**Kick-off: pneumatic magnetic gripper for small robot arms**

Integrators who load presses and machining cells keep asking us for a compact gripper that lifts steel parts by their top face. We will build a pneumatic magnetic gripper, 300 a year.

**Job**
- Lift 6 kg, hanging below the gripper, with a holding factor of three on clean flat steel 3 mm thick or more.
- When released, let go of anything heavier than 30 g.
- If air or power fails, stay as it is: a held part stays held, and a released gripper picks nothing up.
- Ten picks a minute, two shifts, indoors among steel swarf.
- The contact face fits a 40 mm circle.

**Fit**
- Wrist to ISO 9409-1-31.5-4-M5, with ISO 14581 countersunk screws.
- At most 85 mm from wrist face to part, inside a 75 mm circle without the robot's hoses and cable, and at most 450 g.
- Dry, filtered air at 0.35 to 0.6 MPa, proof 0.9 MPa, through two 4 x 2.5 mm hoses from a valve in the cell.
- 24 V DC through a cable with a male eight-pole M8 plug, IEC 61076-2-104.
- The robot must know both states (NPN inputs). An operator must see when the part is free.

**Handling**
- Operators change grippers by hand, without tools. The hoses stay on the arm; the cable may be unplugged.
- It must survive being pulled off a clamped plate, 500 N when set down hard on a small part, and a side push equal to the payload's weight at the contact face.

**Cost:** 280 euros in parts and labour.

**Means:** we are a general machining firm with lathes, mills, sheet-metal work and printers. Outside suppliers do castings, mouldings, stampings, heat treatment, grinding, plating, springs and electronics.

The designer's answer:

## What 6 kg asks of the magnet and the wrist

The payload weighs 6 x 9.81 = 59 N, so the grip must reach 177 N. A side push of 59 N gives 59 x 75.2 mm = 4.4 N m at the wrist. I expect about 230 N of grip on thick plate, and take 1.5 times that, 345 N, for tearing the gripper off a clamped plate.

At 0.35 MPa a 25 mm piston gives 491 mm² x 0.35 = 172 N. That is all there is to pull the magnet away from a held part.

## Choices that set the layout

| Question | Taken | Weighed against it | Why that loses |
|---|---|---|---|
| Moving the magnet | double-acting piston | spring return | without air a spring drives it to one end, so one of the two states is lost |
| Cylinder | thin barrel on the cap, inside the body | bore cut in the body | the upper port, 20 mm above the face, would lie in the seal's path (15.75 to 24.75 mm) |
| Air past the neck | two outside tubes | drilled passages | 2 mm holes with 1 mm walls round a 23 mm room need a 31 mm neck, plus sealed crossings at both ends; the cost aim favours tubes on bought fittings |
| Knowing the state | small magnet on a rod, read above the steel | sensors on the body | 3 to 5 mm of steel, body and barrel together, would screen them |
| Tool change | cross pin and sprung stub | threaded ring | a ring would cover the housing's side, where socket and lamp sit |

## Poles, and a magnet that can be shorted

A 22 x 5 mm N45 disc sits between a steel shoe and a steel piston. Lowered, it feeds a centre pole; the flux returns through the part, the outer pole, the barrel and the piston.

The centre pole touches over 252 mm² and the outer ring over 246 mm². For 177 N they need √(2 x 4π·10⁻⁷ x 177 / 498·10⁻⁶) = 0.95 T. That is 0.95 x 252 / 380 = 0.63 T in the magnet, about half of what N45 can give, which leaves room for gaps and leakage. The dish in the centre pole cuts its area, and at a given flux that raises the pull.

Raised, the shoe stands inside the steel barrel and is shorted. The barrel's full bore starts 11.8 mm above the face and the lowered shoe is at 4.85 mm, so the stroke must be at least 6.95 mm. I take 7.

The shoe lands on the brass separator, 0.35 mm above the centre pole. This gap is a compromise: each 0.1 mm costs roughly 25 N of grip, but a smaller gap makes the magnet harder for the air to lift. I estimate 108 N of pull at worst and allow 135 N, plus 20 N for the seal: 155 N against 172 N. A soft ring stands 0.1 mm proud of the stop and softens the landing.

## Keeping steel off the bore

A PTFE band 6.3 mm wide guides the piston with 0.06 mm of play. Tilted fully inside the barrel, the shoe's far edge moves 0.06 / 6.3 x 6.55 = 0.06 mm sideways, against 0.1 mm of room on each side. Near the bottom of the stroke part of the band leaves the barrel, but by then the shoe has left it too.

Air from the upper port runs round the barrel, up a groove through the cap's thread and in above the seal. The lower port opens mostly below the barrel's end. A ring in the body, between the ports, parts the two chambers.

## A coupling that clamps

The stub hangs in the robot flange on three disc springs. Half a turn of the half-round pin draws it down 0.3 mm, and the springs then clamp the faces with about 600 N. Tearing off takes 345 N; the side push pries with 59 x 70 / 20.2 = 204 N at worst, over the housing's flat for the socket. A height error of 0.1 mm changes the clamp by 125 N, so 475 N remains at worst.

The stub's seat slants by 30°, so at the highest clamp it loads the pin with 725 / cos 30° = 837 N. Spread over the 16 mm stub and carried at the ends of the 18 mm flat, that bends the half-round by at most 837 x (18 / 4 - 16 / 8) / 5.05 mm³ = 414 MPa, so it is hardened: 420 then yields above 1,000 MPa. I estimate 1 N m at most to turn it, or 45 N at the unfolded lever's 22 mm. Folded, the lever is caught by a sprung bolt, so the pin cannot turn by itself.

The valve's hoses end on barbs at the back of the robot flange. Two O-rings carry the air across the parting face.

## Materials and processes at 300 a year

A casting tool at 9,000 euros would add 10 euros a piece over three years, and every seat and thread would still be machined. So most pieces are round and start as bar.

| Pieces | Material | Process |
|---|---|---|
| Body, centre pole, cap, pole shoe, piston | free-cutting steel 11SMnPb30 | turned, nickel plated; cap's bore honed |
| Separator | brass C360 | turned, soldered between the poles |
| Magnet sleeve, signal rod | aluminium 6061-T6 | turned; cut from drawn bar |
| Centre screw | stainless steel 303 | turned, hexagon milled |
| Adapter, coupling housing, robot flange | aluminium 6061-T6 | turned, milled; housing and flange anodised |
| Lock pin | stainless steel 420 | turned, milled, hardened, ground |
| Draw stub | case-hardening steel 16MnCr5 | turned, milled, hook case hardened, ground |
| Lever | aluminium 7075-T6 | milled, anodised |
| Catch bolt | stainless steel 303 | cut from drawn bar, milled |
| Catch spring | stainless steel 304 | coiled |

Magnets, seals, disc springs, fittings, socket and dowels are bought. An electronics supplier makes the FR4 board.

## Signals without a wire through the pressure

The signal rod moves inside a hollow, closed centre screw. That screw also clamps the adapter: 6 N m on M10 gives 6 / (0.2 x 0.010) = 3 kN. Two Hall latches on a round board outside it read the rod's magnet, which stops 3.5 mm above or below the board's middle. A red lamp lights when the magnet is withdrawn. Socket, lamp and board all hang on the coupling housing, so no lead crosses to the adapter.

## Assembly and service

1. Solder separator and centre pole into the body, grind the face in one pass and plate it.
2. Bond the magnet stack, fit seal, band and rod, and grease it into the cap's barrel. Screw the cap in.
3. The cap's thread may end at any angle. One of 16 key holes brings the adapter within 11.25° of its place. Tighten the centre screw and leak-test.
4. Build the coupling, with board and plugs last, in the open. Join it to the adapter with three M3 screws from below.
5. Fit banjos and tubes, then measure pull-off and residual force.

With coupling and adapter off, unscrewing the cap gives access to the piston seal.

## Check against the brief

| Target | Verdict |
|---|---|
| 6 kg, factor three, 3 mm steel | to be tested; estimated 190 N on 2 mm and 230 N on 6 mm, against 177 N |
| Lets go above 30 g | to be tested; estimated 0.2 N, or 20 g |
| Keeps its state | to be tested; no spring drives the piston, and the magnet should hold itself up with about 65 N against 0.5 N of weight |
| Ten picks a minute, two shifts, among swarf | seal and bumper life to be tested; solder and seals close the cylinder, but whether chips drop off the released poles is to be tested too |
| 40 mm contact circle | met, 35 mm |
| 85 mm long, 75 mm circle | met: 75.2 mm, and about 64 mm over the tubes |
| 450 g | met by estimate, 370 g |
| Wrist, hoses, M8 cable, 24 V | met by standard sizes; the plug's fit in the bought socket is to be tested |
| Works at 0.35 MPa | to be tested, 172 N against 155 N |
| 0.9 MPa proof | to be tested; barrel 0.9 x 12.5 / 0.8 = 14 MPa |
| Both states signalled, free part visible | provided; switching points to be tested |
| Change by hand, hoses stay | hoses met, they end on the robot flange; the lever's estimated 45 N is to be measured with operators; the cable is unscrewed by hand |
| Tear-off, side push | met singly, by estimate: 345 and 204 N against at least 475 N of clamp |
| 500 N set-down | met, 500 / 180 mm² = 2.8 MPa in the solder, or 2.8 x (1 + 2 x 10.7 / 12.9) = 7.4 MPa with the part at the centre pole's edge; tin-silver solder shears above 20 MPa |
| 280 euros | not costed, parts and labour must be added up before release; bar stock, a plain disc magnet and outside tubes serve it |

Weak spots that stay open:
- On a vertical face only friction holds: 0.2 x 230 = 46 N, less than the payload. Parts must hang below, with their centre near the gripper's axis; off centre, they pry at the edge of the poles. A 6 kg part that slips can hit someone, so the manual keeps its centre within 5 mm of the axis and 100 mm below the face, and the arm to 1 m/s². At worst the part then pries about the poles' far edge with 65 N x 22.2 mm + 6 N x 100 mm = 2.0 N m, against 177 N x 17.2 mm = 3.0 N m of grip, and pushes sideways with 6 N against 0.2 x (177 - 65) = 22 N of friction. These limits are to be tested before release. An emergency stop can brake harder, so the manual also demands an interlocked fence round the cell that stops a thrown part. Whether the buyer's cells can keep these limits and have such a fence must be asked.
- Tear-off and side push together make 549 N, which the clamp holds only near its nominal force. The height error must therefore stay under 0.04 mm, or the buyer must confirm that the two never act at once; that answer isn't in yet.
- The lower banjo sits 6 mm above the face, so the gripper cannot reach deep into a recess.
- The body lies under the flange screws, which need a ball-end driver held at a slant.

design.py (build123d, millimetres) builds the pieces and their assembly, and ends with product, the parts list, where each made piece names the folder of its shop programs. Part 1 of 2:

FILE: design.py
"""Pneumatic magnetic gripper, 6 kg: magnet unit, necked adapter and quick-change wrist coupling."""
from math import cos, radians, sin, tan

from build123d import *


# Fits (on the diameter) and edges. Angles run about Z from +X.
FRONT = -90
SLIP, PRESS = 0.04, 0.03
LOOSE = 0.1  # of washers, banjos and the catch bolt; also the room for solder
PIN_FIT = 0.02  # dowel holes are reamed so much under to hold, or over to locate
REAM_STOCK, REAM_RUNOUT = 0.2, 0.6  # a blind reamed hole is drilled so much smaller and deeper
FINE_EDGE, EDGE, LEAD = 0.2, 0.3, 0.5
FINE_PITCH = 0.5
M2, M3, M4, M5, M10 = 2, 3, 4, 5, 10
CLEAR = {M2: 2.2, M3: 3.4, M5: 5.5}
CORD, GLAND_DEPTH, GLAND_W = 1, 0.75, 1.3  # static O-rings

# Body: the outer pole
BODY_D, BODY_H = 35, 26
GROOVE_D, POLE_PROUD = 29.5, 1  # the groove between the poles
MOUTH_D, BODY_BORE, STEP_Z = 25.8, 27, 3
CHAMBER_D, CHAMBER_Z, CHAMBER_H = 29, 3.7, 4  # keeps the wall from shorting the lowered shoe
BODY_GLAND_Z = 14.6  # the ring lies in the body between the ports, and is never pushed across one
THREAD_D, THREAD_L = 28, 3.4  # M28 x 0.5, tightened dry on its shoulder with 15 N m
THREAD_CORE = THREAD_D - FINE_PITCH
RUNOUT_D, RUNOUT_W = 28.6, 1.3  # also leads the air of the upper port round the barrel
RUNOUT_Z = BODY_H - THREAD_L - RUNOUT_W
CAP_GLAND_D = 31
RELEASE_PORT_Z, GRIP_PORT_Z = 10.5, 20
PORT_SEAT_R, PORT_SEAT_D = 17, 8.5

# Centre pole and its brass separator: tin-silver soldered into the body, then ground flush and plated as one
POLE_D = 22
DISH_D, DISH_FLOOR_D, DISH_DEPTH = 11.5, 7, 1.2
POLE_H, POLE_HEAD_D, POLE_HEAD_Z = 4.5, 23.3, 3.5
STOP_GAP = 0.35  # the shoe lands on the separator so far above the pole, and 0.35 MPa can lift it
SEPARATOR_H = POLE_H + STOP_GAP - POLE_PROUD
SEPARATOR_NOSE, SEPARATOR_LEDGE = STEP_Z - POLE_PROUD, POLE_HEAD_Z - POLE_PROUD
VENT_W = 3.2  # slots in the separator's rim let the air under the shoe
BUMPER_D, BUMPER_BORE, BUMPER_T = 10, 8, 1.5  # narrow and soft: the magnet's own pull seats the shoe
CUSHION = 0.1  # the bumper gives so much before the shoe lands
BUMPER_SUNK = BUMPER_T - STOP_GAP - CUSHION

# Piston: steel shoe, magnet in an aluminium sleeve, steel back iron, signal rod
BORE, STROKE = 25, 7
MAGNET_D, MAGNET_T, BOND = 22, 5, 0.1
SHOE_D, SPIGOT_H, SHOE_RIM = 24.8, 0.8, 3.2
BAND_T, BAND_W, BAND_PLAY, RING_GAP = 0.5, 6.3, 0.06, 1  # wide, to keep the steel rims off the bore
SLEEVE_D, SLEEVE_BORE = BORE - 2 * BAND_T - BAND_PLAY, MAGNET_D + BOND
SLEEVE_H = MAGNET_T + BOND + 2 * SPIGOT_H
PISTON_D, PISTON_H = 24.5, 5
SEAL_Z, SEAL_W, SEAL_BORE, SEAL_CORD = 1, 2, 22, 1.5
SEAL_SEAT_D = 22.3  # 10 % squeeze; bore, seal and rod get NLGI 2 pneumatic grease
STUD_L, STUD_RELIEF_D, STUD_RELIEF_W = 5.5, 2.3, 1.1  # M3, for the signal rod
ROD_D, ROD_TAP_DEPTH, ROD_DRILL_DEPTH = 5.7, 6.5, 8
SIGNAL_D, SIGNAL_T = 4, 3  # the magnet in the rod's tip, north up

# Cap with the cylinder barrel; its origin is at the seam
CAP_H = 7
BOSS_D, BOSS_H = 14, 4  # pilot for the adapter
BARREL_L, CEILING_Z = 15, 1
BARREL_LEAD, BARREL_LEAD_L = 0.3, 0.8  # lead-ins for the piston seal and the body's ring
UNDERCUT_D, UNDERCUT_W = 25.2, 2  # run-out of the honed bore
RELIEF_D, RELIEF_W = 27.2, 1.1
GALLERY_D, GALLERY_W = 26.6, 5.3  # takes the air of the upper port
GALLERY_Z = -THREAD_L - GALLERY_W
FEED_W, FEED_FLOOR_R, FEED_FROM, FEED_TO = 2.4, 13.35, -4, -1.3  # air groove through the thread
FEED_HOLE_D, FEED_HOLE_Z = 1, -0.75
CAP_BUMPER_D, CAP_BUMPER_BORE, CAP_BUMPER_SUNK = 15, 11, 1.25
# A ring of holes takes the pin spanner, and then the adapter's key dowel: wherever the cap's thread ends,
# one hole sets the tubes within 12 degrees of the ports
KEY_COUNT, KEY_R, KEY_ANGLE, KEY_HOLE_DEPTH = 16, 9.5, 90, 2.5
KEY_D, KEY_L, KEY_PROUD = 2.5, 6, 2
KEY_MOUTH = KEY_D + 2 * EDGE

# Centre screw, M10 x 1, 6 N m: clamps the adapter with 3 kN, and is the pressure-tight thimble of the signal rod
CENTRE_SCREW_L, SHANK_L, SHANK_RELIEF_D, SHANK_RELIEF_W = 8.8, 1.4, 8.7, 1.6
COLLAR_D, COLLAR_T, HEX_AF, HEX_H = 18, 2.5, 10, 2.5  # the collar bridges the cap's pilot
THIMBLE_D, THIMBLE_BORE, THIMBLE_H, THIMBLE_ROOF = 8, 6.2, 18.8, 0.9

# Adapter
FOOT_D, FOOT_H, FOOT_FILLET = 34, 2.2, 2
NECK_D, NECK_FILLET = 26, 1
FLANGE_D, FLANGE_Z, ADAPTER_H = 42, 17.5, 25
SCREW_COUNT, SCREW_R, SCREW_ANGLE = 3, 17, -55
SCREW_L = 10
AIR_R, GRIP_ANGLE, RELEASE_ANGLE = 17.5, 15, 165
AIR_ANGLES = (GRIP_ANGLE, RELEASE_ANGLE)
AIR_D, TRANSFER_BORE, TRANSFER_D = 2, 3, 4.9  # passage, its O-ring, and the recess that grips the ring
PILOT_D, PILOT_H, SEAM_GAP = 40.2, 2.5, 0.1  # the housing bears on its pilot's end
SEAT_Z, RIM_Z = ADAPTER_H - PILOT_H, ADAPTER_H - SEAM_GAP
ROOM_D, ROOM_Z, ROOM_LEAD = 23, 4.2, 1  # room for the board
TAIL_ROOM_D, TAIL_ROOM_DEPTH = 4.8, 4  # for the detent's tail
DOWEL_D, DOWEL_L, DOWEL_SUNK, DOWEL_R = 3, 8, 4.5, 16
DOWEL_ANGLE, INDEX_ANGLE = 105, 90  # one dowel clocks the housing, the other the robot flange
DOWEL_HOLE_DEPTH, DOWEL_MOUTH = DOWEL_SUNK + 0.6, DOWEL_D + 2 * EDGE

# Coupling housing: the socket of the quick-change lock; it carries all the electrics
HOUSING_H = 12
HOUSING_MID = HOUSING_H / 2
SCREW_TAP_DEPTH, SCREW_DRILL_DEPTH = 6, 7.5
SOCKET_ANGLE, SOCKET_Z, SOCKET_FLAT_R = -135, 5.6, 20.2
LAMP_D, LAMP_HOLE_D, LAMP_Z = 2.9, 3.1, 8
PRY_H, PRY_FLOOR_R = 1, 20.3  # slot at the seam, under the robot flange's notch
WAY_R, WAY_W, WAY_FROM, WAY_H = 12.6, 6, -154, 10.4  # pocket for the leads
FLOOR_T, THIMBLE_ROOM_D = 1, 9  # the floor keeps swarf off the board while the tool is off the robot
POST_D, POST_H, POST_R, POST_ANGLES = 4.6, 5.5, 8.7, (-30, 150)  # the board hangs on two posts
POST_Z = -PILOT_H - POST_H

# Lock: a half-round pin turns over the top; its rounded edge rides down the stub's slanted seat, then its back rests there
LOCK_ANGLE, LOCK_D, LOCK_TIP, LOCK_BORE_DEPTH = 125, 6, -12.5, 33.8
LOCK_FLAT_L, LOCK_FILLET, CAM_NOSE_R = 18, 0.75, 0.6
LOCK_MOUTH = LOCK_D + 2 * LEAD
LEVER_OUT, LOCK_OPEN, CHANGE_TRAVEL = 90, 180, 15
KEEPER_X, KEEPER_Y = 16, 3.45
KEEPER_GROOVE_D, KEEPER_GROOVE_W = 4.3, 2.65  # runs half way round: its ends stop the pin, shut and open
PIN_D, KEEPER_L, PIVOT_L = 2.5, 12, 10  # keeper and lever pivot
PIN_MOUTH = PIN_D + 2 * EDGE
KEEPER_DEPTH, PUNCH_D = KEEPER_L + EDGE, 2  # a shoulder and the adapter shut the keeper in
DETENT_X, DETENT_L, DETENT_BALL_D = 11, 9, 2.5  # an M4 ball plunger clicks in at both stops
DETENT_HOLE_D, DETENT_DROP, DETENT_GAP = 2, 0.5, 0.2

# Draw stub: the lock pin pulls it down by LOCK_DRAW against three disc springs, from 210 N to 600 N.
# 0.1 mm of tolerance or wear changes that by 125 N
STUB_D, STUB_L, LOCK_DRAW = 16, 11.5, 0.3
HOOK_R, HOOK_LIP, HOOK_SLANT, HOOK_FILLET, HOOK_LEAD = 3.3, 0.5, 30, 2.5, 1
STEM_D, STEM_TAP_DEPTH, STUB_KEY_R, DRAW_SCREW_L = 8, 7.4, 6, 6
STUB_KEY_DEPTH = KEY_L - KEY_PROUD
DISC_D, DISC_BORE, DISC_T, DISC_COUNT = 16, 8.2, 0.9, 3  # DIN 2093 A 16, in series
DISC_H = 1.1  # as locked; 1.25 free
WEB_T, DISC_ROOM_D = 2.5, 16.4
BUTTON_D, BUTTON_H, BUTTON_RIM, BUTTON_CROWN_D, BUTTON_KEY = 9.5, 2.75, 0.4, 3.8, 3  # ISO 7380 M5
STUB_END, STUB_SHOULDER = HOUSING_MID - STUB_L, HOUSING_MID - LOCK_DRAW
STEM_END = HOUSING_MID + WEB_T + DISC_COUNT * DISC_H

# Lever, and the sprung catch bolt in its nose that drops into the housing; a thumb lifts it by its stud
PIVOT_R, TONGUE_FROM, TONGUE_TO, TONGUE_T = 24, 20.8, 27, 2.5
LEVER_H, LEVER_R, LEVER_T, ARM_SWEEP, LEVER_SWEEP, LEVER_BLEND = 10, 23, 3, 68, 84, 2.5
EYE_D, HEEL_L, NOSE_D, NOSE_R = 5.6, 4.5, 6.4, 17
FORK_DEPTH = 3.03  # the fork's floor meets the tongue's end when the lever stands out
WAVE_BORE, WAVE_D, WAVE_T = 2.7, 6, 0.5  # as pressed, about 1 free; it steadies the unfolded lever
FORK_W = TONGUE_T + WAVE_T
CATCH_ANGLE = LOCK_ANGLE - LEVER_SWEEP
POCKET_W, POCKET_L, POCKET_Z, POCKET_ANGLE = 7.2, 10, 0.7, CATCH_ANGLE + 40  # the nose swings into it
CATCH_D, CATCH_L, CATCH_LIFT, CATCH_HOLE_D, CATCH_BORE_DEPTH = 4, 6.4, 2, 4.2, 9.2
THUMB_D, THUMB_L, THUMB_HEAD_D, THUMB_HEAD_H = 2, 8, 3.6, 1.3
THUMB_Z, THUMB_REACH, THUMB_SLOT_W = 4.2, 6.4, 2.4
SPRING_D, SPRING_WIRE, SPRING_COILS, SPRING_FREE = 3.6, 0.35, 4, 6.6  # 1.7 N caught, 3.6 N lifted
SPRING_FITTED = CATCH_BORE_DEPTH - CATCH_L + CATCH_LIFT

# Robot flange, ISO 9409-1-31.5-4-M5. Four ISO 14581 M5 x 12 screws, which come with the wrist, fix it.
PLATE_D, PLATE_T, WRIST_D = 43.5, 5.2, 40
PLATE_CHAMFER = (PLATE_D - WRIST_D) / 2
NOTCH_ANGLE, NOTCH_Z, NOTCH_FLOOR_R, SCOOP_D = -55, 1.2, 21, 12
ISO_R, ISO_DOWEL_D, ISO_DOWEL_L, ISO_DOWEL_PROUD = 15.75, 5, 8, 3
ISO_DOWEL_MOUTH = ISO_DOWEL_D + 2 * EDGE
ISO_COUNT, ISO_ANGLE, ISO_SPIGOT_D, ISO_SPIGOT_H = 4, FRONT + 45, 20, 4
ISO_SINK_D = 10.5  # ISO 15065: the heads lie below the coupling face
# The valve's two 4 mm hoses go on barbs in two ears at the back, and stay with the robot
EAR_Y, EAR_CORNER, EAR_BLEND = 17, 2, 2.5
INLET_Z, INLET_TAP_DEPTH, INLET_DRILL_DEPTH = PLATE_T / 2, 4, 5.2  # M3
INLET_DEPTH = EAR_Y - AIR_R * sin(radians(GRIP_ANGLE)) + LEAD
RISER_H = INLET_Z + LEAD

# Air fittings and tubes
BLOCK_W, BLOCK_L, BLOCK_CORNER_D, BLOCK_ROOM_D = 9, 8, 11, 6.4
WASHER_D, WASHER_T = 8, 0.5
BOLT_HEAD_D, BOLT_HEAD_H, BOLT_SLOT_W, BOLT_SLOT_DEPTH = 7.2, 1.5, 1, 0.9
BOLT_GRIP = 3.2  # four threads in the body's wall, tightened with 1 N m
BOLT_WAIST_D, BOLT_BORE = 4.2, 2
BOLT_L = BLOCK_L + 2 * WASHER_T + BOLT_GRIP
GRIP_SLOT_ANGLE, RELEASE_SLOT_ANGLE = -50, -20
NUT_D, NUT_L, NUT_X = 7, 7.3, 4.8
KNURL_TEETH, KNURL_ROWS, KNURL_DEPTH = 16, 10, 0.15
NIPPLE_X, BARB_L, BARB_D, THROAT_D = 8.5, 3.5, 2.8, 1.5
TUBE_D, TUBE_BORE = 4, 2.5
FITTING_AF, FITTING_H = 4.5, 3.6
FITTING_THREAD_L, GASKET_D, GASKET_T = 3, 4.8, 0.4
# Each tube's loop, R10 or more: its reach along the barb, two guide points, and its rise into the fitting
GRIP_TUBE_WAY = (21, (35, 4, 20), (24, 4, 32), 8)
RELEASE_TUBE_WAY = (13, (-36, -10, 15), (-31, 7, 17), 15)
TUBE_STRAIGHT = 1

# M8 socket (IEC 61076-2-104), lamp, piston switches and board
# The socket is the standard's female half: smooth outside, M8 x 1 inside for the coupling screw of a male cable plug.
SOCKET_D, SOCKET_L, SOCKET_THREAD_D = 9.2, 6.4, 8
SOCKET_THREAD_L, SOCKET_MOUTH_D, SOCKET_MOUTH_DEPTH = 4, 6.6, 6.5  # the plug's nose goes on past the thread
SOCKET_NUT_AF, SOCKET_NUT_T, SOCKET_PITCH = 10, 2, 1
SOCKET_TIP = SOCKET_NUT_T + SOCKET_L
SOCKET_TAIL = 4.5
INSERT_D, CONTACT_D, CONTACT_R, CONTACT_RING = 5.3, 0.7, 1.65, 7  # goes into the plug's sleeve, over its 0.6 mm pins
INSERT_COLLAR_T, KEYWAY_W, KEYWAY_DEPTH = 1, 1, 0.5
INSERT_SEAT_DEPTH = SOCKET_MOUTH_DEPTH + INSERT_COLLAR_T
LAMP_L, LAMP_PROUD, LAMP_DOME = 4.9, 0.4, 1.2
BOARD_D, BOARD_BORE, BOARD_T, BOARD_FLAT_R = 22.4, 8.5, 1, 10.3  # the leads pass at the flats
BOARD_SCREW_L, BOARD_TAP_DEPTH, BOARD_DRILL_DEPTH = 5, 4.8, 6
# One Hall latch on each side of the board flips as the signal magnet passes it, in the last millimetre of travel
SWITCH_R, GRIP_SWITCH, RELEASE_SWITCH = 5.45, 95, 35
SWITCH_W, SWITCH_T, SWITCH_H, SWITCH_STAND = 4, 1.5, 3.15, 0.45  # flat TO-92
LEG_COUNT, LEG_PITCH, LEG_D, LEG_L, LEG_HOLE_D = 3, 1.27, 0.6, 2, 0.75
HEADER_R, SOCKET_HEADER, LAMP_HEADER, SOCKET_WAYS, LAMP_WAYS = 7.2, WAY_FROM, -85, 4, 2
HEADER_W, HEADER_H, HEADER_DEPTH, PLUG_W, PLUG_H, WAY_PITCH = 2.9, 4.25, 3, 2, 5, 1  # JST SH
WIRE_D, WIRE_BEND = 0.6, 1.8

# Heights above the pole face, with the magnet withdrawn
SHOE_LEVEL = POLE_H + STOP_GAP + STROKE
SLEEVE_LEVEL = SHOE_LEVEL + SHOE_RIM
PISTON_LEVEL = SLEEVE_LEVEL + SLEEVE_H
CROWN_LEVEL = PISTON_LEVEL + PISTON_H
ADAPTER_LEVEL = BODY_H + CAP_H
FLANGE_LEVEL = ADAPTER_LEVEL + FLANGE_Z
SEAT_LEVEL = ADAPTER_LEVEL + SEAT_Z
BOARD_LEVEL = SEAT_LEVEL - POST_H  # its back; the parts face down
PARTS_LEVEL = BOARD_LEVEL - BOARD_T
PLUG_LEVEL = PARTS_LEVEL - HEADER_H + HEADER_DEPTH
SIGNAL_LEVEL = BOARD_LEVEL + (STROKE - BOARD_T - SIGNAL_T) / 2
HOUSING_LEVEL = ADAPTER_LEVEL + ADAPTER_H
LOCK_LEVEL = HOUSING_LEVEL + HOUSING_MID
DETENT_LEVEL = LOCK_LEVEL - LOCK_D / 2 - DETENT_GAP
CATCH_LEVEL = LOCK_LEVEL - LEVER_H / 2 - CATCH_LIFT
PLATE_LEVEL = HOUSING_LEVEL + HOUSING_H
ROBOT_LEVEL = PLATE_LEVEL + PLATE_T
ROD_L = SIGNAL_LEVEL + SIGNAL_T - CROWN_LEVEL
BANJO_R = PORT_SEAT_R + WASHER_T + BLOCK_L / 2

STEEL, ALUMINIUM, STAINLESS = "free-cutting steel 11SMnPb30", "aluminium 6061-T6", "stainless steel 303"
PIN_STEEL, STUB_STEEL, LEVER_ALLOY = "stainless steel 420", "case-hardening steel 16MnCr5", "aluminium 7075-T6"
BRASS, SPRING_STEEL = "brass C360", "stainless steel 304"
PITCH = {M2: 0.4, M3: 0.5, M4: 0.7, M5: 0.8, M10: 1}
TAP_DRILL = {d: d - pitch for d, pitch in PITCH.items()}
UP = (Align.CENTER, Align.CENTER, Align.MIN)
DOWN = (Align.CENTER, Align.CENTER, Align.MAX)
CUT = Mode.SUBTRACT
FLIP = Rot(180, 0, 0)


def polar(r, angle, z=0, aside=0):
    """The point at a radius and an angle, moved aside along the tangent."""
    c, s = cos(radians(angle)), sin(radians(angle))
    return (r * c - aside * s, r * s + aside * c, z)


def bolt_circle(r, count, angle, z):
    return [polar(r, angle + 360 * k / count, z) for k in range(count)]


def radial(r, angle, z):
    """A plane that faces away from the centreline; its Y points up."""
    return Plane(polar(r, angle, z), x_dir=polar(1, angle + 90), z_dir=polar(1, angle))


def half_section(*corners):
    """The sketch of a turned piece, from (diameter, height) corners."""
    with BuildSketch(Plane.XZ) as sketch:
        with BuildLine():
            Polyline([(d / 2, z) for d, z in corners], close=True)
        make_face()
    return sketch.sketch


def ring_section(inner, outer, z, height):
    """The sketch of a plain ring or groove."""
    return half_section((inner, z), (outer, z), (outer, z + height), (inner, z + height))


def rims(builder, *corners):
    """The circular edges at these (diameter, height) corners."""
    circles = builder.edges().filter_by(GeomType.CIRCLE)
    return [e for e in circles for d, z in corners if abs(2 * e.radius - d) + abs(e.arc_center.Z - z) < 1e-4]


def inlets(z):
    """The seats of the two air inlets, facing back."""
    return [Plane((polar(AIR_R, a)[0], EAR_Y, z + INLET_Z), x_dir=(0, 0, 1), z_dir=(0, 1, 0)) for a in AIR_ANGLES]


def make_body():
    """Outer pole and pressure shell, with both air ports."""
    with BuildPart() as body:
        revolve(half_section((GROOVE_D, 0), (BODY_D, 0), (BODY_D, BODY_H), (BODY_BORE, BODY_H), (BODY_BORE, STEP_Z),
                             (MOUTH_D, STEP_Z), (MOUTH_D, POLE_PROUD), (GROOVE_D - 2 * POLE_PROUD, POLE_PROUD)), Axis.Z)
        with Locations((0, 0, BODY_H)):
            CounterBoreHole(THREAD_D / 2, CAP_GLAND_D / 2, GLAND_DEPTH, THREAD_L)
        revolve(ring_section(0, RUNOUT_D, RUNOUT_Z, RUNOUT_W), Axis.Z, mode=CUT)
        revolve(ring_section(0, BODY_BORE + 2 * GLAND_DEPTH, BODY_GLAND_Z, GLAND_W), Axis.Z, mode=CUT)
        revolve(ring_section(0, CHAMBER_D, CHAMBER_Z, CHAMBER_H), Axis.Z, mode=CUT)
        chamfer(rims(body, (BODY_D, 0)), EDGE)
        chamfer(rims(body, (BODY_D, BODY_H), (MOUTH_D, STEP_Z)), FINE_EDGE)
        with Locations(*[radial(PORT_SEAT_R, FRONT, z) for z in (RELEASE_PORT_Z, GRIP_PORT_Z)]):
            Cylinder(PORT_SEAT_D / 2, BODY_D / 2, align=UP, mode=CUT)
            Cylinder(M5 / 2, PORT_SEAT_R, align=DOWN, mode=CUT)
    return body.part


def make_centre_pole():
    """Inner pole with a dished face; its head rests on the separator."""
    shank, head = POLE_D - LOOSE, POLE_HEAD_D - LOOSE
    with BuildPart() as pole:
        revolve(half_section((0, DISH_DEPTH), (DISH_FLOOR_D, DISH_DEPTH), (DISH_D, 0), (shank, 0),
                             (shank, POLE_HEAD_Z), (head, POLE_HEAD_Z), (head, POLE_H), (0, POLE_H)), Axis.Z)
        with Locations((0, 0, POLE_H)):
            Cylinder(BUMPER_D / 2, BUMPER_SUNK, align=DOWN, mode=CUT)
        chamfer(rims(pole, (shank, 0)), EDGE)
    return pole.part


def make_separator():
    """Non-magnetic ring that keeps the two poles apart, closes the lower chamber and stops the piston."""
    nose, collar = MOUTH_D - LOOSE, BODY_BORE - LOOSE
    with BuildPart() as ring:
        revolve(half_section((POLE_D, 0), (nose, 0), (nose, SEPARATOR_NOSE), (collar, SEPARATOR_NOSE),
                             (collar, SEPARATOR_H), (POLE_HEAD_D, SEPARATOR_H),
                             (POLE_HEAD_D, SEPARATOR_LEDGE), (POLE_D, SEPARATOR_LEDGE)), Axis.Z)
        chamfer(rims(ring, (nose, 0)), EDGE)
        chamfer(rims(ring, (POLE_D, SEPARATOR_LEDGE)), FINE_EDGE)
        with Locations((0, 0, SEPARATOR_H)):
            Box(VENT_W, BODY_D, STOP_GAP, align=DOWN, mode=CUT)
    return ring.part


def make_cap():
    """End cap and cylinder in one: the barrel screens the piston seal from the ports."""
    barrel, boss, top = BODY_BORE - SLIP, BOSS_D - SLIP, CAP_H + BOSS_H
    lead_z = BARREL_LEAD_L - BARREL_L
    with BuildPart() as cap:
        revolve(half_section((0, CEILING_Z), (BORE, CEILING_Z), (BORE, lead_z), (BORE + 2 * BARREL_LEAD, -BARREL_L),
                             (barrel - 2 * BARREL_LEAD, -BARREL_L), (barrel, lead_z), (barrel, -THREAD_L),
                             (THREAD_D, -THREAD_L), (THREAD_D, 0), (BODY_D, 0), (BODY_D, CAP_H),
                             (boss, CAP_H), (boss, top), (0, top)), Axis.Z)
        revolve(ring_section(RELIEF_D, BODY_D, -RELIEF_W, RELIEF_W), Axis.Z, mode=CUT)
        revolve(ring_section(GALLERY_D, BODY_D, GALLERY_Z, GALLERY_W), Axis.Z, mode=CUT)
        with Locations((0, 0, CEILING_Z)):
            Cylinder(UNDERCUT_D / 2, UNDERCUT_W, align=DOWN, mode=CUT)
            Cylinder(CAP_BUMPER_D / 2, CAP_BUMPER_SUNK, align=UP, mode=CUT)
        with Locations((0, 0, top)):
            CounterBoreHole(M10 / 2, M10 / 2 + GLAND_DEPTH, GLAND_W)
        chamfer(rims(cap, (BODY_D, CAP_H), (THREAD_D, -THREAD_L), (boss, top)), EDGE)
        chamfer(rims(cap, (BODY_D, 0), (M10 + 2 * GLAND_DEPTH, top)), FINE_EDGE)
        with BuildSketch(radial(FEED_FLOOR_R, FRONT, (FEED_FROM + FEED_TO) / 2)):
            SlotCenterToCenter(FEED_TO - FEED_FROM, FEED_W, rotation=90)
        extrude(amount=BODY_D / 2, mode=CUT)
        with Locations(radial(0, FRONT, FEED_HOLE_Z)):
            Cylinder(FEED_HOLE_D / 2, BODY_D / 2, align=UP, mode=CUT)
        with Locations((0, 0, CAP_H)), PolarLocations(KEY_R, KEY_COUNT, KEY_ANGLE):
            Hole((KEY_D + LOOSE) / 2, KEY_HOLE_DEPTH)
    return cap.part


def make_pole_shoe():
    """Feeds the centre pole when down, and shorts the magnet to the barrel when up."""
    spigot, top = SLEEVE_BORE - SLIP, SHOE_RIM + SPIGOT_H
    with BuildPart() as shoe:
        Cylinder(SHOE_D / 2, SHOE_RIM, align=UP)
        Cylinder(spigot / 2, top, align=UP)
        chamfer(rims(shoe, (spigot, top)), EDGE)
        chamfer(rims(shoe, (SHOE_D, 0)), FINE_EDGE)
    return shoe.part


def make_magnet_sleeve():
    """Centres shoe, magnet and piston, and carries the guide band between their rims."""
    with BuildPart() as sleeve:
        revolve(ring_section(SLEEVE_BORE, SLEEVE_D, 0, SLEEVE_H), Axis.Z)
        chamfer(rims(sleeve, (SLEEVE_BORE, 0), (SLEEVE_BORE, SLEEVE_H)), EDGE)
    return sleeve.part


def make_piston():
    """Piston and back iron of the magnet."""
    spigot = SLEEVE_BORE - SLIP
    with BuildPart() as piston:
        Cylinder(PISTON_D / 2, PISTON_H, align=UP)
        Cylinder(spigot / 2, SPIGOT_H, align=DOWN)
        Cylinder(M3 / 2, PISTON_H + STUD_L, align=UP)
        revolve(ring_section(SEAL_SEAT_D, BORE, SEAL_Z, SEAL_W), Axis.Z, mode=CUT)
        revolve(ring_section(STUD_RELIEF_D, BORE, PISTON_H, STUD_RELIEF_W), Axis.Z, mode=CUT)
        chamfer(rims(piston, (PISTON_D, PISTON_H), (spigot, -SPIGOT_H), (M3, PISTON_H + STUD_L)), EDGE)
    return piston.part


def make_signal_rod():
    """Carries the signal magnet out of the steel, up to the piston switches."""
    with BuildPart() as rod:
        Cylinder(ROD_D / 2, ROD_L, align=UP)
        chamfer(rims(rod, (ROD_D, ROD_L)), EDGE)
        with Locations(FLIP):
            Hole(M3 / 2, ROD_TAP_DEPTH)
            Hole(TAP_DRILL[M3] / 2, ROD_DRILL_DEPTH)
        with Locations((0, 0, ROD_L)):
            Hole((SIGNAL_D + BOND) / 2, SIGNAL_T)
    return rod.part


def make_centre_screw():
    """Hollow collar screw, closed at the top; its origin is under the collar."""
    with BuildPart() as screw:
        Cylinder(M10 / 2, CENTRE_SCREW_L, align=DOWN)
        Cylinder(COLLAR_D / 2, COLLAR_T, align=UP)
        Cylinder(THIMBLE_D / 2, THIMBLE_H, align=UP)
        with BuildSketch(Plane.XY.offset(COLLAR_T)):
            RegularPolygon(HEX_AF / 2, 6, major_radius=False)
        extrude(amount=HEX_H)
        revolve(ring_section(SHANK_RELIEF_D, COLLAR_D, -SHANK_L - SHANK_RELIEF_W, SHANK_RELIEF_W), Axis.Z, mode=CUT)
        chamfer(rims(screw, (M10, -CENTRE_SCREW_L), (THIMBLE_D, THIMBLE_H)), LEAD)
        with Locations((0, 0, THIMBLE_H - THIMBLE_ROOF)):
            Cylinder(THIMBLE_BORE / 2, THIMBLE_H + CENTRE_SCREW_L, align=DOWN, mode=CUT)
        chamfer(rims(screw, (THIMBLE_BORE, -CENTRE_SCREW_L)), EDGE)
    return screw.part


def make_adapter():
    """Necked adapter: houses the board and passes the air to the tubes."""
    web = SEAT_Z - FLANGE_Z
    with BuildPart() as adapter:
        revolve(half_section((BOSS_D, 0), (FOOT_D, 0), (FOOT_D, FOOT_H), (NECK_D, FOOT_H),
                             (NECK_D, FLANGE_Z), (FLANGE_D, FLANGE_Z), (FLANGE_D, RIM_Z), (BOSS_D, RIM_Z)), Axis.Z)
        with Locations((0, 0, RIM_Z)):
            CounterBoreHole(ROOM_D / 2, PILOT_D / 2, RIM_Z - SEAT_Z, RIM_Z - ROOM_Z)
        fillet(rims(adapter, (NECK_D, FOOT_H)), FOOT_FILLET)
        fillet(rims(adapter, (NECK_D, FLANGE_Z)), NECK_FILLET)
        chamfer(rims(adapter, (ROOM_D, SEAT_Z)), ROOM_LEAD)
        chamfer(rims(adapter, (FLANGE_D, FLANGE_Z)), LEAD)
        chamfer(rims(adapter, (BOSS_D, 0), (PILOT_D, RIM_Z)), EDGE)
        chamfer(rims(adapter, (FOOT_D, 0), (FLANGE_D, RIM_Z)), FINE_EDGE)
        with Locations(polar(KEY_R, KEY_ANGLE, ROOM_Z)):
            CounterSinkHole((KEY_D - PIN_FIT) / 2, KEY_MOUTH / 2, ROOM_Z, 118)
        with Locations((0, 0, SEAT_Z)):
            with PolarLocations(SCREW_R, SCREW_COUNT, SCREW_ANGLE):
                Hole(CLEAR[M3] / 2, web)
            with Locations(polar(DOWEL_R, DOWEL_ANGLE)):
                CounterSinkHole((DOWEL_D - PIN_FIT) / 2, DOWEL_MOUTH / 2, web, 90)
            with Locations(*[polar(AIR_R, a) for a in AIR_ANGLES]):
                CounterBoreHole(M3 / 2, TRANSFER_D / 2, GLAND_DEPTH, web)
            with Locations(polar(DETENT_X, LOCK_ANGLE)):
                Hole(TAIL_ROOM_D / 2, TAIL_ROOM_DEPTH)
    return adapter.part


def make_coupling_housing():
    """Tool half of the coupling: socket, lock bore, air passages, the board's posts and the way for the leads."""
    pilot = PILOT_D - SLIP
    with BuildPart() as housing:
        revolve(half_section((0, -FLOOR_T), (THIMBLE_ROOM_D, -FLOOR_T), (THIMBLE_ROOM_D, -PILOT_H), (pilot, -PILOT_H),
                             (pilot, 0), (FLANGE_D, 0), (FLANGE_D, HOUSING_H), (STUB_D, HOUSING_H), (STUB_D, 0),
                             (0, 0)), Axis.Z)
        chamfer(rims(housing, (STUB_D, HOUSING_H)), LEAD)
        chamfer(rims(housing, (pilot, -PILOT_H)), EDGE)
        chamfer(rims(housing, (FLANGE_D, 0), (FLANGE_D, HOUSING_H)), FINE_EDGE)
        with Locations(*[polar(POST_R, a, POST_Z) for a in POST_ANGLES]):
            Cylinder(POST_D / 2, POST_H, align=UP)
            with Locations(FLIP):
                Hole(M2 / 2, BOARD_TAP_DEPTH)
                Hole(TAP_DRILL[M2] / 2, BOARD_DRILL_DEPTH)
        with BuildSketch(Plane.XY.offset(WAY_H)):
            with BuildLine():
                way = CenterArc((0, 0), WAY_R, WAY_FROM, FRONT - WAY_FROM, mode=Mode.PRIVATE)
            SlotArc(way, WAY_W)
        extrude(amount=-WAY_H - PILOT_H, mode=CUT)
        with Locations((0, 0, -PILOT_H)), PolarLocations(SCREW_R, SCREW_COUNT, SCREW_ANGLE), Locations(FLIP):
            Hole(M3 / 2, SCREW_TAP_DEPTH)
            Hole(TAP_DRILL[M3] / 2, SCREW_DRILL_DEPTH)
        with Locations(polar(DOWEL_R, DOWEL_ANGLE, -PILOT_H)), Locations(FLIP):
            CounterSinkHole((DOWEL_D + PIN_FIT) / 2, DOWEL_MOUTH / 2, DOWEL_HOLE_DEPTH, 90)
            Hole((DOWEL_D - REAM_STOCK) / 2, DOWEL_HOLE_DEPTH + REAM_RUNOUT)
        with Locations(polar(DOWEL_R, INDEX_ANGLE, HOUSING_H)):
            CounterSinkHole((DOWEL_D - PIN_FIT) / 2, DOWEL_MOUTH / 2, DOWEL_HOLE_DEPTH, 90)
            Hole((DOWEL_D - REAM_STOCK) / 2, DOWEL_HOLE_DEPTH + REAM_RUNOUT)
        with Locations(*[polar(AIR_R, a, HOUSING_H) for a in AIR_ANGLES]):
            CounterBoreHole(AIR_D / 2, TRANSFER_D / 2, GLAND_DEPTH)
        with Locations(radial(FLANGE_D / 2, LOCK_ANGLE, HOUSING_MID)):
            CounterSinkHole(LOCK_D / 2, LOCK_MOUTH / 2, LOCK_BORE_DEPTH, 90)
            Hole((LOCK_D - REAM_STOCK) / 2, LOCK_BORE_DEPTH + REAM_RUNOUT)
        with Locations(polar(KEEPER_X, LOCK_ANGLE, -PILOT_H, KEEPER_Y)), Locations(FLIP):
            CounterSinkHole((PIN_D - PIN_FIT) / 2, PIN_MOUTH / 2, KEEPER_DEPTH, 90)
            Hole((PIN_D - REAM_STOCK) / 2, KEEPER_DEPTH + REAM_RUNOUT)
            Hole(PUNCH_D / 2)
        with Locations(polar(DETENT_X, LOCK_ANGLE, -PILOT_H)):
            Cylinder(M4 / 2, PILOT_H + HOUSING_MID, align=UP, mode=CUT)
        with BuildSketch(Plane.XY.offset(POCKET_Z)), Locations(polar(NOSE_R, CATCH_ANGLE)):
            with Locations(polar(POCKET_L / 2, POCKET_ANGLE)):
                SlotCenterToCenter(POCKET_L, POCKET_W, rotation=POCKET_ANGLE)
        extrude(amount=HOUSING_H, mode=CUT)
        with Locations(polar(NOSE_R, CATCH_ANGLE, POCKET_Z)):
            Hole(CATCH_HOLE_D / 2)
        with Locations(polar(PRY_FLOOR_R + SCOOP_D / 2, NOTCH_ANGLE, HOUSING_H)):
            Cylinder(SCOOP_D / 2, PRY_H, align=DOWN, mode=CUT)
        with Locations(radial(SOCKET_FLAT_R, SOCKET_ANGLE, SOCKET_Z)):
            Box(FLANGE_D, FLANGE_D, SOCKET_L, align=UP, mode=CUT)
            Cylinder(SOCKET_THREAD_D / 2, SOCKET_FLAT_R - WAY_R, align=DOWN, mode=CUT)
        with Locations(radial(WAY_R, FRONT, LAMP_Z)):
            Cylinder(LAMP_HOLE_D / 2, FLANGE_D / 2, align=UP, mode=CUT)
    return housing.part


def flange_outline():
    """The robot flange seen from above: round, with two ears at the back."""
    with BuildSketch() as outline:
        Rectangle(PLATE_D, EAR_Y, align=(Align.CENTER, Align.MIN))
        fillet(outline.vertices().group_by(Axis.Y)[-1], EAR_CORNER)
        Circle(PLATE_D / 2)
        fillet(outline.vertices().group_by(Axis.Y)[-1].sort_by(Axis.X)[1:-1], EAR_BLEND)
    return outline.sketch


def make_robot_flange():
    """Robot half of the coupling: ISO 9409-1-31.5-4-M5 above, the disc springs in its spigot, the air inlets behind."""
    spigot, top = ISO_SPIGOT_D - PIN_FIT, PLATE_T + ISO_SPIGOT_H
    rim = half_section((0, 0), (PLATE_D - 2 * LEAD, 0), (PLATE_D, LEAD), (PLATE_D, PLATE_T - PLATE_CHAMFER),
                       (WRIST_D, PLATE_T), (0, PLATE_T))
    with BuildPart() as flange:
        extrude(rim, PLATE_D, dir=(0, 1, 0))
        mirror(about=Plane.YZ)
        revolve(rim, -Axis.Z, 180)
        extrude(flange_outline(), PLATE_T, dir=(0, 0, 1), mode=Mode.INTERSECT)
        Cylinder(spigot / 2, top, align=UP)
        with Locations((0, 0, top)):
            CounterBoreHole(STEM_D / 2, DISC_ROOM_D / 2, top - WEB_T)
        chamfer(rims(flange, (spigot, top)), LEAD)
        chamfer(rims(flange, (DISC_ROOM_D, top), (STEM_D, 0)), EDGE)
        with Locations(polar(0, LOCK_ANGLE, WEB_T, -STUB_KEY_R)):
            Hole((KEY_D + LOOSE) / 2)
        with PolarLocations(ISO_R, ISO_COUNT, ISO_ANGLE), Locations(FLIP):
            CounterSinkHole(CLEAR[M5] / 2, ISO_SINK_D / 2, PLATE_T, 90)
        with Locations(polar(ISO_R, FRONT, PLATE_T)):
            CounterSinkHole((ISO_DOWEL_D - PIN_FIT) / 2, ISO_DOWEL_MOUTH / 2, PLATE_T, 90)
        with Locations(polar(DOWEL_R, INDEX_ANGLE)), Locations(FLIP):
            CounterSinkHole((DOWEL_D + PIN_FIT) / 2, DOWEL_MOUTH / 2, PLATE_T, 90)
        with Locations(*[polar(AIR_R, a) for a in AIR_ANGLES]), Locations(FLIP):
            Hole(AIR_D / 2, RISER_H)
        with Locations(*inlets(0)):
            Hole(M3 / 2, INLET_TAP_DEPTH)
            Hole(TAP_DRILL[M3] / 2, INLET_DRILL_DEPTH)
            Hole(THROAT_D / 2, INLET_DEPTH)
        with Locations(polar(NOTCH_FLOOR_R + SCOOP_D / 2, NOTCH_ANGLE, NOTCH_Z)):
            Cylinder(SCOOP_D / 2, PLATE_T, align=UP, mode=CUT)
    return flange.part


def seat_height(aside):
    """The stub's slanted seat touches the locked pin; heights are from the pin's axis."""
    return aside * tan(radians(HOOK_SLANT)) - (LOCK_D - SLIP) / 2 / cos(radians(HOOK_SLANT))


def make_draw_stub():
    """Sprung, slotted stub with a hardened hook. Its origin is on the lock pin's axis, which runs along X."""
    stub, stem = STUB_D - SLIP, STEM_D - SLIP
    corner = (HOOK_R, seat_height(HOOK_R))
    with BuildPart() as hook:
        revolve(half_section((0, STUB_END), (stub, STUB_END), (stub, STUB_SHOULDER), (stem, STUB_SHOULDER),
                             (stem, STEM_END), (0, STEM_END)), Axis.Z)
        chamfer(rims(hook, (stub, STUB_END)), LEAD)
        chamfer(rims(hook, (stub, STUB_SHOULDER), (stem, STEM_END)), EDGE)
        with BuildSketch(Plane.YZ) as slot:
            with BuildLine():
                Polyline((-HOOK_R, 0), (-HOOK_R, STUB_END + HOOK_LEAD), (-HOOK_R - HOOK_LEAD, STUB_END),
                         (HOOK_LIP + HOOK_LEAD, STUB_END), (HOOK_LIP, STUB_END + HOOK_LEAD),
                         (HOOK_LIP, seat_height(HOOK_LIP)), corner, (HOOK_R, 0))
                CenterArc((0, 0), HOOK_R, 0, 180)
            make_face()
            fillet(slot.vertices().sort_by_distance(corner)[0], HOOK_FILLET)
        extrude(amount=STUB_D, both=True, mode=CUT)
        with Locations((0, 0, STEM_END)):
            Hole(M5 / 2, STEM_TAP_DEPTH)
            Hole(TAP_DRILL[M5] / 2, STEM_END)
        with Locations((0, -STUB_KEY_R, STUB_SHOULDER)):
            Hole((KEY_D - PIN_FIT) / 2, STUB_KEY_DEPTH)
            Hole((KEY_D - REAM_STOCK) / 2, STUB_KEY_DEPTH + REAM_RUNOUT)
    return hook.part


def make_lock_pin():
    """Half-round cross pin along Z, with a detent hole, a keeper groove and a tongue for the lever."""
    d = LOCK_D - SLIP
    with BuildSketch() as cam:
        Circle(d / 2)
        Rectangle(LOCK_D, LOCK_D, align=(Align.MAX, Align.CENTER), mode=CUT)
        fillet(cam.vertices().sort_by(Axis.Y)[0], CAM_NOSE_R)
    with BuildPart() as pin:
        revolve(ring_section(0, d, LOCK_TIP, TONGUE_TO - LOCK_TIP), Axis.Z)
        chamfer(rims(pin, (d, LOCK_TIP)), LEAD)
        chamfer(rims(pin, (d, TONGUE_TO)), FINE_EDGE)
        with BuildSketch(Plane.XZ):
            RectangleRounded(LOCK_D, LOCK_FLAT_L, LOCK_FILLET, align=(Align.MAX, Align.CENTER))
        extrude(amount=LOCK_D, both=True, mode=CUT)
        with BuildSketch():
            Rectangle(LOCK_D, LOCK_D, align=(Align.MIN, Align.MAX))
            add(cam.sketch, mode=CUT)
        extrude(amount=LOCK_FLAT_L / 2 - EDGE, both=True, mode=CUT)
        with BuildSketch(Plane.XY.offset(KEEPER_X)):
            Circle(LOCK_D)
            with Locations((0, LOCK_D / 2)):
                SlotCenterToCenter(LOCK_D, KEEPER_GROOVE_D, rotation=90, mode=CUT)
        extrude(amount=KEEPER_GROOVE_W / 2, both=True, mode=CUT)
        with Locations((0, 0, TONGUE_FROM)), GridLocations(0, TONGUE_T + LOCK_D, 1, 2):
            Box(LOCK_D, LOCK_D, TONGUE_TO - TONGUE_FROM, align=UP, mode=CUT)
        with BuildSketch(Plane.XZ):
            with Locations((0, PIVOT_R)):
                Rectangle(LOCK_D, LOCK_D, align=(Align.MAX, Align.MIN))
                Circle(TONGUE_TO - PIVOT_R, mode=CUT)
                Circle((PIN_D + LOOSE) / 2)
            with Locations((0, DETENT_X)):
                Circle(DETENT_HOLE_D / 2)
        extrude(amount=LOCK_D, both=True, mode=CUT)
    return pin.part


def on_lever(r, sweep, z=0):
    """A point about the gripper's centreline, seen from the lever's pivot."""
    return Vector(polar(r, -sweep, z)) - (PIVOT_R, 0, 0)


def lever_outline():
    """The lever seen from above, about its pivot: eye, curved arm, crook and nose."""
    knee, nose = on_lever(LEVER_R, ARM_SWEEP), on_lever(NOSE_R, LEVER_SWEEP)
    with BuildSketch() as outline:
        with Locations((0, -HEEL_L / 2)):
            SlotCenterToCenter(HEEL_L, EYE_D, rotation=90)
        with BuildLine():
            arm = CenterArc((-PIVOT_R, 0), LEVER_R, -ARM_SWEEP, ARM_SWEEP, mode=Mode.PRIVATE)
        SlotArc(arm, LEVER_T)
        SlotCenterPoint((knee + nose) / 2, knee, LEVER_T)
        with Locations(nose):
            Circle(NOSE_D / 2)
        edges = outline.wire().order_edges()
        kinks = [a @ 1 for a, b in zip(edges, [*edges[1:], edges[0]]) if (a % 1).get_angle(b % 0) > 1]
        fillet([outline.vertices().sort_by_distance(k)[0] for k in kinks], LEVER_BLEND)
    return outline.sketch


def make_lever():
    """Folds out to turn the lock pin; folded in, its nose is bolted to the housing and keeps the pin from turning."""
    slot_z = THUMB_Z - CATCH_LIFT / 2 - LEVER_H / 2
    with BuildPart() as lever:
        extrude(lever_outline(), LEVER_H / 2, both=True)
        with Locations((0, 0, -TONGUE_T / 2)):
            Box(2 * EYE_D, 2 * FORK_DEPTH, FORK_W, align=UP, mode=CUT)
        with Locations((0, 0, LEVER_H / 2)):
            CounterSinkHole((PIN_D - PIN_FIT) / 2, PIN_MOUTH / 2, LEVER_H, 90)
        with Locations(on_lever(NOSE_R, LEVER_SWEEP, -LEVER_H / 2)), Locations(FLIP):
            Hole(CATCH_D / 2, CATCH_BORE_DEPTH)
        with BuildSketch(Pos(-PIVOT_R, 0) * Location(radial(NOSE_R, -LEVER_SWEEP, slot_z))):
            SlotOverall(THUMB_D + CATCH_LIFT, THUMB_SLOT_W, rotation=90)
        extrude(amount=NOSE_D, mode=CUT)
    return lever.part


def make_catch_bolt():
    """Bevelled like a door latch, so that it snaps in as the lever folds; the thumb stud lies along X."""
    d = CATCH_D - LOOSE
    with BuildPart() as bolt:
        Cylinder(d / 2, CATCH_L, align=UP)
        chamfer(rims(bolt, (d, 0), (d, CATCH_L)), FINE_EDGE)
        with BuildSketch(Plane.XZ), Locations((-d / 2, 0)):
            RegularPolygon(CATCH_LIFT, 4)
        extrude(amount=CATCH_D, both=True, mode=CUT)
        with Locations(radial(d / 2, 0, THUMB_Z)):
            Hole(THUMB_D / 2)
    return bolt.part


def make_catch_spring():
    with BuildPart() as spring:
        revolve(ring_section(SPRING_D - 2 * SPRING_WIRE, SPRING_D, 0, SPRING_FITTED), Axis.Z)
    return spring.part


def make_board():
    """Carries and protects the piston switches, and feeds the lamp. It is fitted face down, so its angles run backward."""
    with BuildPart() as board:
        with BuildSketch():
            Circle(BOARD_D / 2)
            Circle(BOARD_BORE / 2, mode=CUT)
            with Locations(*[polar(POST_R, -a) for a in POST_ANGLES]):
                Circle(CLEAR[M2] / 2, mode=CUT)
            with Locations(*[Rot(0, 0, -a) * Pos(BOARD_FLAT_R, 0) for a in (SOCKET_HEADER, LAMP_HEADER)]):
                Rectangle(BOARD_D, BOARD_D, align=(Align.MIN, Align.CENTER), mode=CUT)
            with Locations(*[Rot(0, 0, -a) * Pos(SWITCH_R, 0) for a in (GRIP_SWITCH, RELEASE_SWITCH)]):
                with GridLocations(0, LEG_PITCH, 1, LEG_COUNT):
                    Circle(LEG_HOLE_D / 2, mode=CUT)
        extrude(amount=BOARD_T)
    return board.part


# Bought pieces

def make_o_ring(bore, cord=CORD):
    with BuildPart() as ring:
        Torus((bore + cord) / 2, cord / 2)
    return ring.part


def make_washer(bore, outside, thickness):
    with BuildPart() as washer:
        revolve(ring_section(bore, outside, 0, thickness), Axis.Z)
    return washer.part


def make_dowel(d, length):
    """ISO 2338."""
    with BuildPart() as dowel:
        Cylinder(d / 2, length, align=UP)
        chamfer(rims(dowel, (d, 0), (d, length)), d / 10)
    return dowel.part


def make_cap_screw(d, length):
    """ISO 4762."""
    head, key = {M2: (3.8, 1.5), M3: (5.5, 2.5)}[d]
    with BuildPart() as screw:
        Cylinder(d / 2, length, align=DOWN)
        Cylinder(head / 2, d, align=UP)
        chamfer(rims(screw, (head, d), (d, -length)), d / 10)
        with BuildSketch(Plane.XY.offset(d)):
            RegularPolygon(key / 2, 6, major_radius=False)
        extrude(amount=-0.55 * d, mode=CUT)
    return screw.part


def make_draw_screw():
    """ISO 7380."""
    shoulder, crown = (BUTTON_D / 2, BUTTON_RIM), (BUTTON_CROWN_D / 2, BUTTON_H)
    with BuildPart() as screw:
        with BuildSketch(Plane.XZ):
            with BuildLine():
                Polyline(crown, (0, BUTTON_H), (0, 0), (BUTTON_D / 2, 0), shoulder)
                RadiusArc(crown, shoulder, M5)
            make_face()
        revolve(axis=Axis.Z)
        Cylinder(M5 / 2, DRAW_SCREW_L, align=DOWN)
        chamfer(rims(screw, (M5, -DRAW_SCREW_L)), LEAD)
        with BuildSketch(Plane.XY.offset(BUTTON_H)):
            RegularPolygon(BUTTON_KEY / 2, 6, major_radius=False)
        extrude(amount=-0.55 * BUTTON_H, mode=CUT)
    return screw.part

def make_disc_spring():
    """DIN 2093, as pressed; its origin is in its middle, and its inner edge is up."""
    end = DISC_H / 2
    with BuildPart() as disc:
        revolve(half_section((DISC_D, -end), (DISC_D, DISC_T - end), (DISC_BORE, end), (DISC_BORE, end - DISC_T)), Axis.Z)
    return disc.part


def make_thumb_stud():
    """ISO 8746 grooved pin; its shank is drawn over the ridges."""
    with BuildPart() as stud:
        Cylinder((THUMB_D + PRESS) / 2, THUMB_L, align=DOWN)
        Cylinder(THUMB_HEAD_D / 2, THUMB_HEAD_H, align=UP)
        fillet(rims(stud, (THUMB_HEAD_D, THUMB_HEAD_H)), THUMB_HEAD_H - FINE_EDGE)
        chamfer(rims(stud, (THUMB_D + PRESS, -THUMB_L)), EDGE)
    return stud.part


def make_detent_sleeve():
    """Slotted sleeve of the ball plunger; its origin is at its mouth."""
    with BuildPart() as sleeve:
        Cylinder(M4 / 2, DETENT_L, align=DOWN)
        chamfer(rims(sleeve, (M4, 0), (M4, -DETENT_L)), EDGE)
        Hole((DETENT_BALL_D + SLIP) / 2, DETENT_BALL_D)
        with Locations((0, 0, -DETENT_L)):
            Box(M4, LEAD, 2 * LEAD, align=UP, mode=CUT)
    return sleeve.part


def make_detent_ball():
    with BuildPart() as ball:
        Sphere(DETENT_BALL_D / 2, align=DOWN)
    return ball.part


def make_magnet(d, thickness):
    """Neodymium N45, magnetised along its axis."""
    with BuildPart() as magnet:
        Cylinder(d / 2, thickness, align=UP)
        chamfer(rims(magnet, (d, 0), (d, thickness)), FINE_EDGE)
    return magnet.part


def make_split_ring(bore, outside, height):
    """Guide band or bumper; the gap lets the air past."""
    with BuildPart() as ring:
        revolve(ring_section(bore, outside, 0, height), Axis.Z)
        with Locations((0, outside / 2, 0)):
            Box(RING_GAP, outside, height, align=UP, mode=CUT)
    return ring.part


def barb_section(z, way):
    """The sketch of a hose barb that starts at z and points up (1) or down (-1)."""
    ridge, tip = z + way * BARB_L / 2, z + way * BARB_L
    return half_section((0, z), (TUBE_BORE, z), (TUBE_BORE, ridge), (BARB_D, ridge), (TUBE_BORE - EDGE, tip), (0, tip))


def make_banjo_block():
    """Square banjo about Z, with turned corners and its nipple along X."""
    end, bevel = BLOCK_L / 2, (BLOCK_CORNER_D - PORT_SEAT_D) / 2
    with BuildPart() as block:
        revolve(half_section((0, -end), (PORT_SEAT_D, -end), (BLOCK_CORNER_D, bevel / 2 - end),
                             (BLOCK_CORNER_D, end - bevel / 2), (PORT_SEAT_D, end), (0, end)), Axis.Z)
        Box(BLOCK_W, BLOCK_W, BLOCK_L, mode=Mode.INTERSECT)
        revolve(Rot(0, 90, 0) * barb_section(NIPPLE_X, 1), Axis.X)
        with Locations(Plane.YZ):
            Cylinder(M5 / 2, NIPPLE_X, align=UP)
            Cylinder(THROAT_D / 2, NIPPLE_X + BARB_L, align=UP, mode=CUT)
        Hole((M5 + LOOSE) / 2)
        Cylinder(BLOCK_ROOM_D / 2, BLOCK_L / 2, mode=CUT)
    return block.part


def make_banjo_bolt():
    """Hollow, cross-drilled and slotted."""
    waist_z = -WASHER_T - BLOCK_L / 2
    with BuildPart() as bolt:
        Cylinder(BOLT_HEAD_D / 2, BOLT_HEAD_H, align=UP)
        Cylinder(M5 / 2, BOLT_L, align=DOWN)
        fillet(rims(bolt, (BOLT_HEAD_D, BOLT_HEAD_H)), LEAD)
        chamfer(rims(bolt, (M5, -BOLT_L)), FINE_EDGE)
        revolve(ring_section(BOLT_WAIST_D, BOLT_HEAD_D, waist_z - BLOCK_L / 4, BLOCK_L / 2), Axis.Z, mode=CUT)
        with Locations((0, 0, BOLT_HEAD_H)):
            Box(BLOCK_W, BOLT_SLOT_W, BOLT_SLOT_DEPTH, align=DOWN, mode=CUT)
        with Locations((0, 0, waist_z + AIR_D)):
            Cylinder(BOLT_BORE / 2, BOLT_L, align=DOWN, mode=CUT)
        with Locations(Location((0, 0, waist_z), (0, 90, 0))):
            Hole(THROAT_D / 2)
    return bolt.part


def make_knurled_nut():
    """Diamond-knurled nut that clamps the tube on its barb."""
    row, step = NUT_L / KNURL_ROWS, 180 / KNURL_TEETH

    def node(i, k):
        """Peaks and valleys alternate round the nut (i) and along it (k)."""
        peak = (i + k) % 2 and 0 < k < KNURL_ROWS
        return polar(NUT_D / 2 - (0 if peak else KNURL_DEPTH), i * step, k * row)

    around = range(2 * KNURL_TEETH)
    facets = [[node(i, k) for i in around] for k in (0, KNURL_ROWS)]
    for i in around:
        for k in range(KNURL_ROWS):
            a, b, c, d = node(i, k), node(i + 1, k), node(i + 1, k + 1), node(i, k + 1)
            facets += [[a, b, d], [b, c, d]] if (i + k) % 2 else [[a, b, c], [a, c, d]]
    with BuildPart() as nut:
        add(Solid(Shell([Face(Wire.make_polygon(f)) for f in facets])))
        Cylinder(M5 / 2, NIPPLE_X - NUT_X + LEAD, align=UP, mode=CUT)
        Hole((TUBE_D + SLIP) / 2)
    return nut.part


def make_straight_fitting():
    """M3 barb fitting; the thread points up."""
    with BuildPart() as fitting:
        with BuildSketch():
            RegularPolygon(FITTING_AF / 2, 6, major_radius=False, rotation=30)
        extrude(amount=-FITTING_H)
        Cylinder(M3 / 2, FITTING_THREAD_L, align=UP)
        chamfer(rims(fitting, (M3, FITTING_THREAD_L)), EDGE)
        revolve(barb_section(-FITTING_H, -1), Axis.Z)
        Hole(THROAT_D / 2)
    return fitting.part


def tube_path(side, port_z, way, angle):
    """From the banjo's barb, to the right (1) or left (-1), round to the fitting at that angle."""
    top = FLANGE_LEVEL - GASKET_T - FITTING_H
    leaves = Vector(side * (NUT_X + NUT_L), -BANJO_R, port_z)
    arrives = Vector(polar(AIR_R, angle, top - TUBE_STRAIGHT))
    reach, *guides, rise = way
    with BuildLine() as path:
        Line((side * NIPPLE_X, -BANJO_R, port_z), leaves)
        Bezier(leaves, leaves + (side * reach, 0, 0), *guides, arrives - (0, 0, rise), arrives)
        Line(arrives, polar(AIR_R, angle, top))
    return path.wire()


def make_tube(side, port_z, way, angle):
    path = tube_path(side, port_z, way, angle)
    with BuildPart() as tube:
        with BuildSketch(Plane(path @ 0, z_dir=path % 0)):
            Circle(TUBE_D / 2)
            Circle(TUBE_BORE / 2, mode=CUT)
        sweep(path=path)
    return tube.part


def make_connector_shell():
    """Female M8 panel socket, M8 x 1 in its mouth and M8 x 0.5 on its tail; its origin is on the housing's flat."""
    with BuildPart() as shell:
        revolve(half_section((INSERT_D, -SOCKET_TAIL), (SOCKET_THREAD_D, -SOCKET_TAIL),
                             (SOCKET_THREAD_D, SOCKET_NUT_T + EDGE), (SOCKET_D, SOCKET_NUT_T + EDGE),
                             (SOCKET_D, SOCKET_TIP), (INSERT_D, SOCKET_TIP)), Axis.Z)
        with Locations((0, 0, SOCKET_TIP)):
            CounterBoreHole(SOCKET_MOUTH_D / 2, SOCKET_THREAD_D / 2, SOCKET_THREAD_L, INSERT_SEAT_DEPTH)
        chamfer(rims(shell, (SOCKET_D, SOCKET_TIP), (SOCKET_THREAD_D, -SOCKET_TAIL)), EDGE)
    return shell.part


def make_connector_insert():
    """Eight ways, four of them wired. The plug's sleeve slides over it, keyed, and is screwed down on its collar."""
    face, floor = SOCKET_TIP - EDGE, SOCKET_TIP - SOCKET_MOUTH_DEPTH
    with BuildPart() as insert:
        revolve(ring_section(0, INSERT_D, -SOCKET_TAIL, SOCKET_TAIL + face), Axis.Z)
        revolve(ring_section(0, SOCKET_MOUTH_D, SOCKET_TIP - INSERT_SEAT_DEPTH, INSERT_COLLAR_T), Axis.Z)
        chamfer(rims(insert, (INSERT_D, face)), EDGE)
        with Locations((0, -INSERT_D / 2, floor)):
            Box(KEYWAY_W, 2 * KEYWAY_DEPTH, SOCKET_MOUTH_DEPTH, align=UP, mode=CUT)
        with Locations((0, 0, face)):
            Hole(CONTACT_D / 2, SOCKET_MOUTH_DEPTH)
            with PolarLocations(CONTACT_R, CONTACT_RING, 90):
                Hole(CONTACT_D / 2, SOCKET_MOUTH_DEPTH)
    return insert.part


def make_connector_nut():
    corners = SOCKET_NUT_AF / cos(radians(30))
    with BuildPart() as nut:
        revolve(ring_section(SOCKET_THREAD_D, corners - EDGE, 0, SOCKET_NUT_T), Axis.Z)
        chamfer(rims(nut, (corners - EDGE, 0), (corners - EDGE, SOCKET_NUT_T)), EDGE)
        with BuildSketch():
            RegularPolygon(SOCKET_NUT_AF / 2, 6, major_radius=False, rotation=30)
        extrude(amount=SOCKET_NUT_T, mode=Mode.INTERSECT)
    return nut.part


def make_lamp():
    """T-1 LED without a flange."""
    with BuildPart() as lamp:
        revolve(ring_section(0, LAMP_D, -LAMP_L, LAMP_L + LAMP_PROUD), Axis.Z)
        fillet(rims(lamp, (LAMP_D, LAMP_PROUD)), LAMP_DOME)
    return lamp.part


def make_piston_switch():
    """Hall latch on three legs, marked face toward -Y; its origin is on the board."""
    with BuildPart() as switch:
        with BuildSketch(Plane.XY.offset(SWITCH_STAND)) as case:
            Rectangle(SWITCH_W, SWITCH_T)
            chamfer(case.vertices().group_by(Axis.Y)[0], LEAD)
        extrude(amount=SWITCH_H)
        with Locations((0, 0, SWITCH_STAND)), GridLocations(LEG_PITCH, 0, LEG_COUNT, 1):
            Cylinder(LEG_D / 2, LEG_L, align=DOWN)
    return switch.part


def plug_outline(ways, oversize=0):
    """A plug's nose; two cut corners key it."""
    with BuildSketch() as outline:
        Rectangle((ways + 1) * WAY_PITCH + oversize, PLUG_W + oversize)
        chamfer(outline.vertices().group_by(Axis.Y)[0], LEAD)
    return outline.sketch


def make_header(ways):
    with BuildPart() as header:
        Box((ways + 2) * WAY_PITCH, HEADER_W, HEADER_H, align=UP)
        extrude(Pos(0, 0, HEADER_H - HEADER_DEPTH) * plug_outline(ways), HEADER_DEPTH, dir=(0, 0, 1), mode=CUT)
    return header.part


def make_plug(ways):
    with BuildPart() as plug:
        extrude(plug_outline(ways, PRESS), HEADER_DEPTH, dir=(0, 0, 1))
        with Locations((0, 0, HEADER_DEPTH)):
            Box((ways + 1) * WAY_PITCH, HEADER_W, PLUG_H - HEADER_DEPTH, align=UP)
    return plug.part


def on_board(r, angle, z):
    """The place of a header, plug or switch: its row of ways lies along the tangent."""
    return Location(polar(r, angle, z), (0, 0, angle - 90))
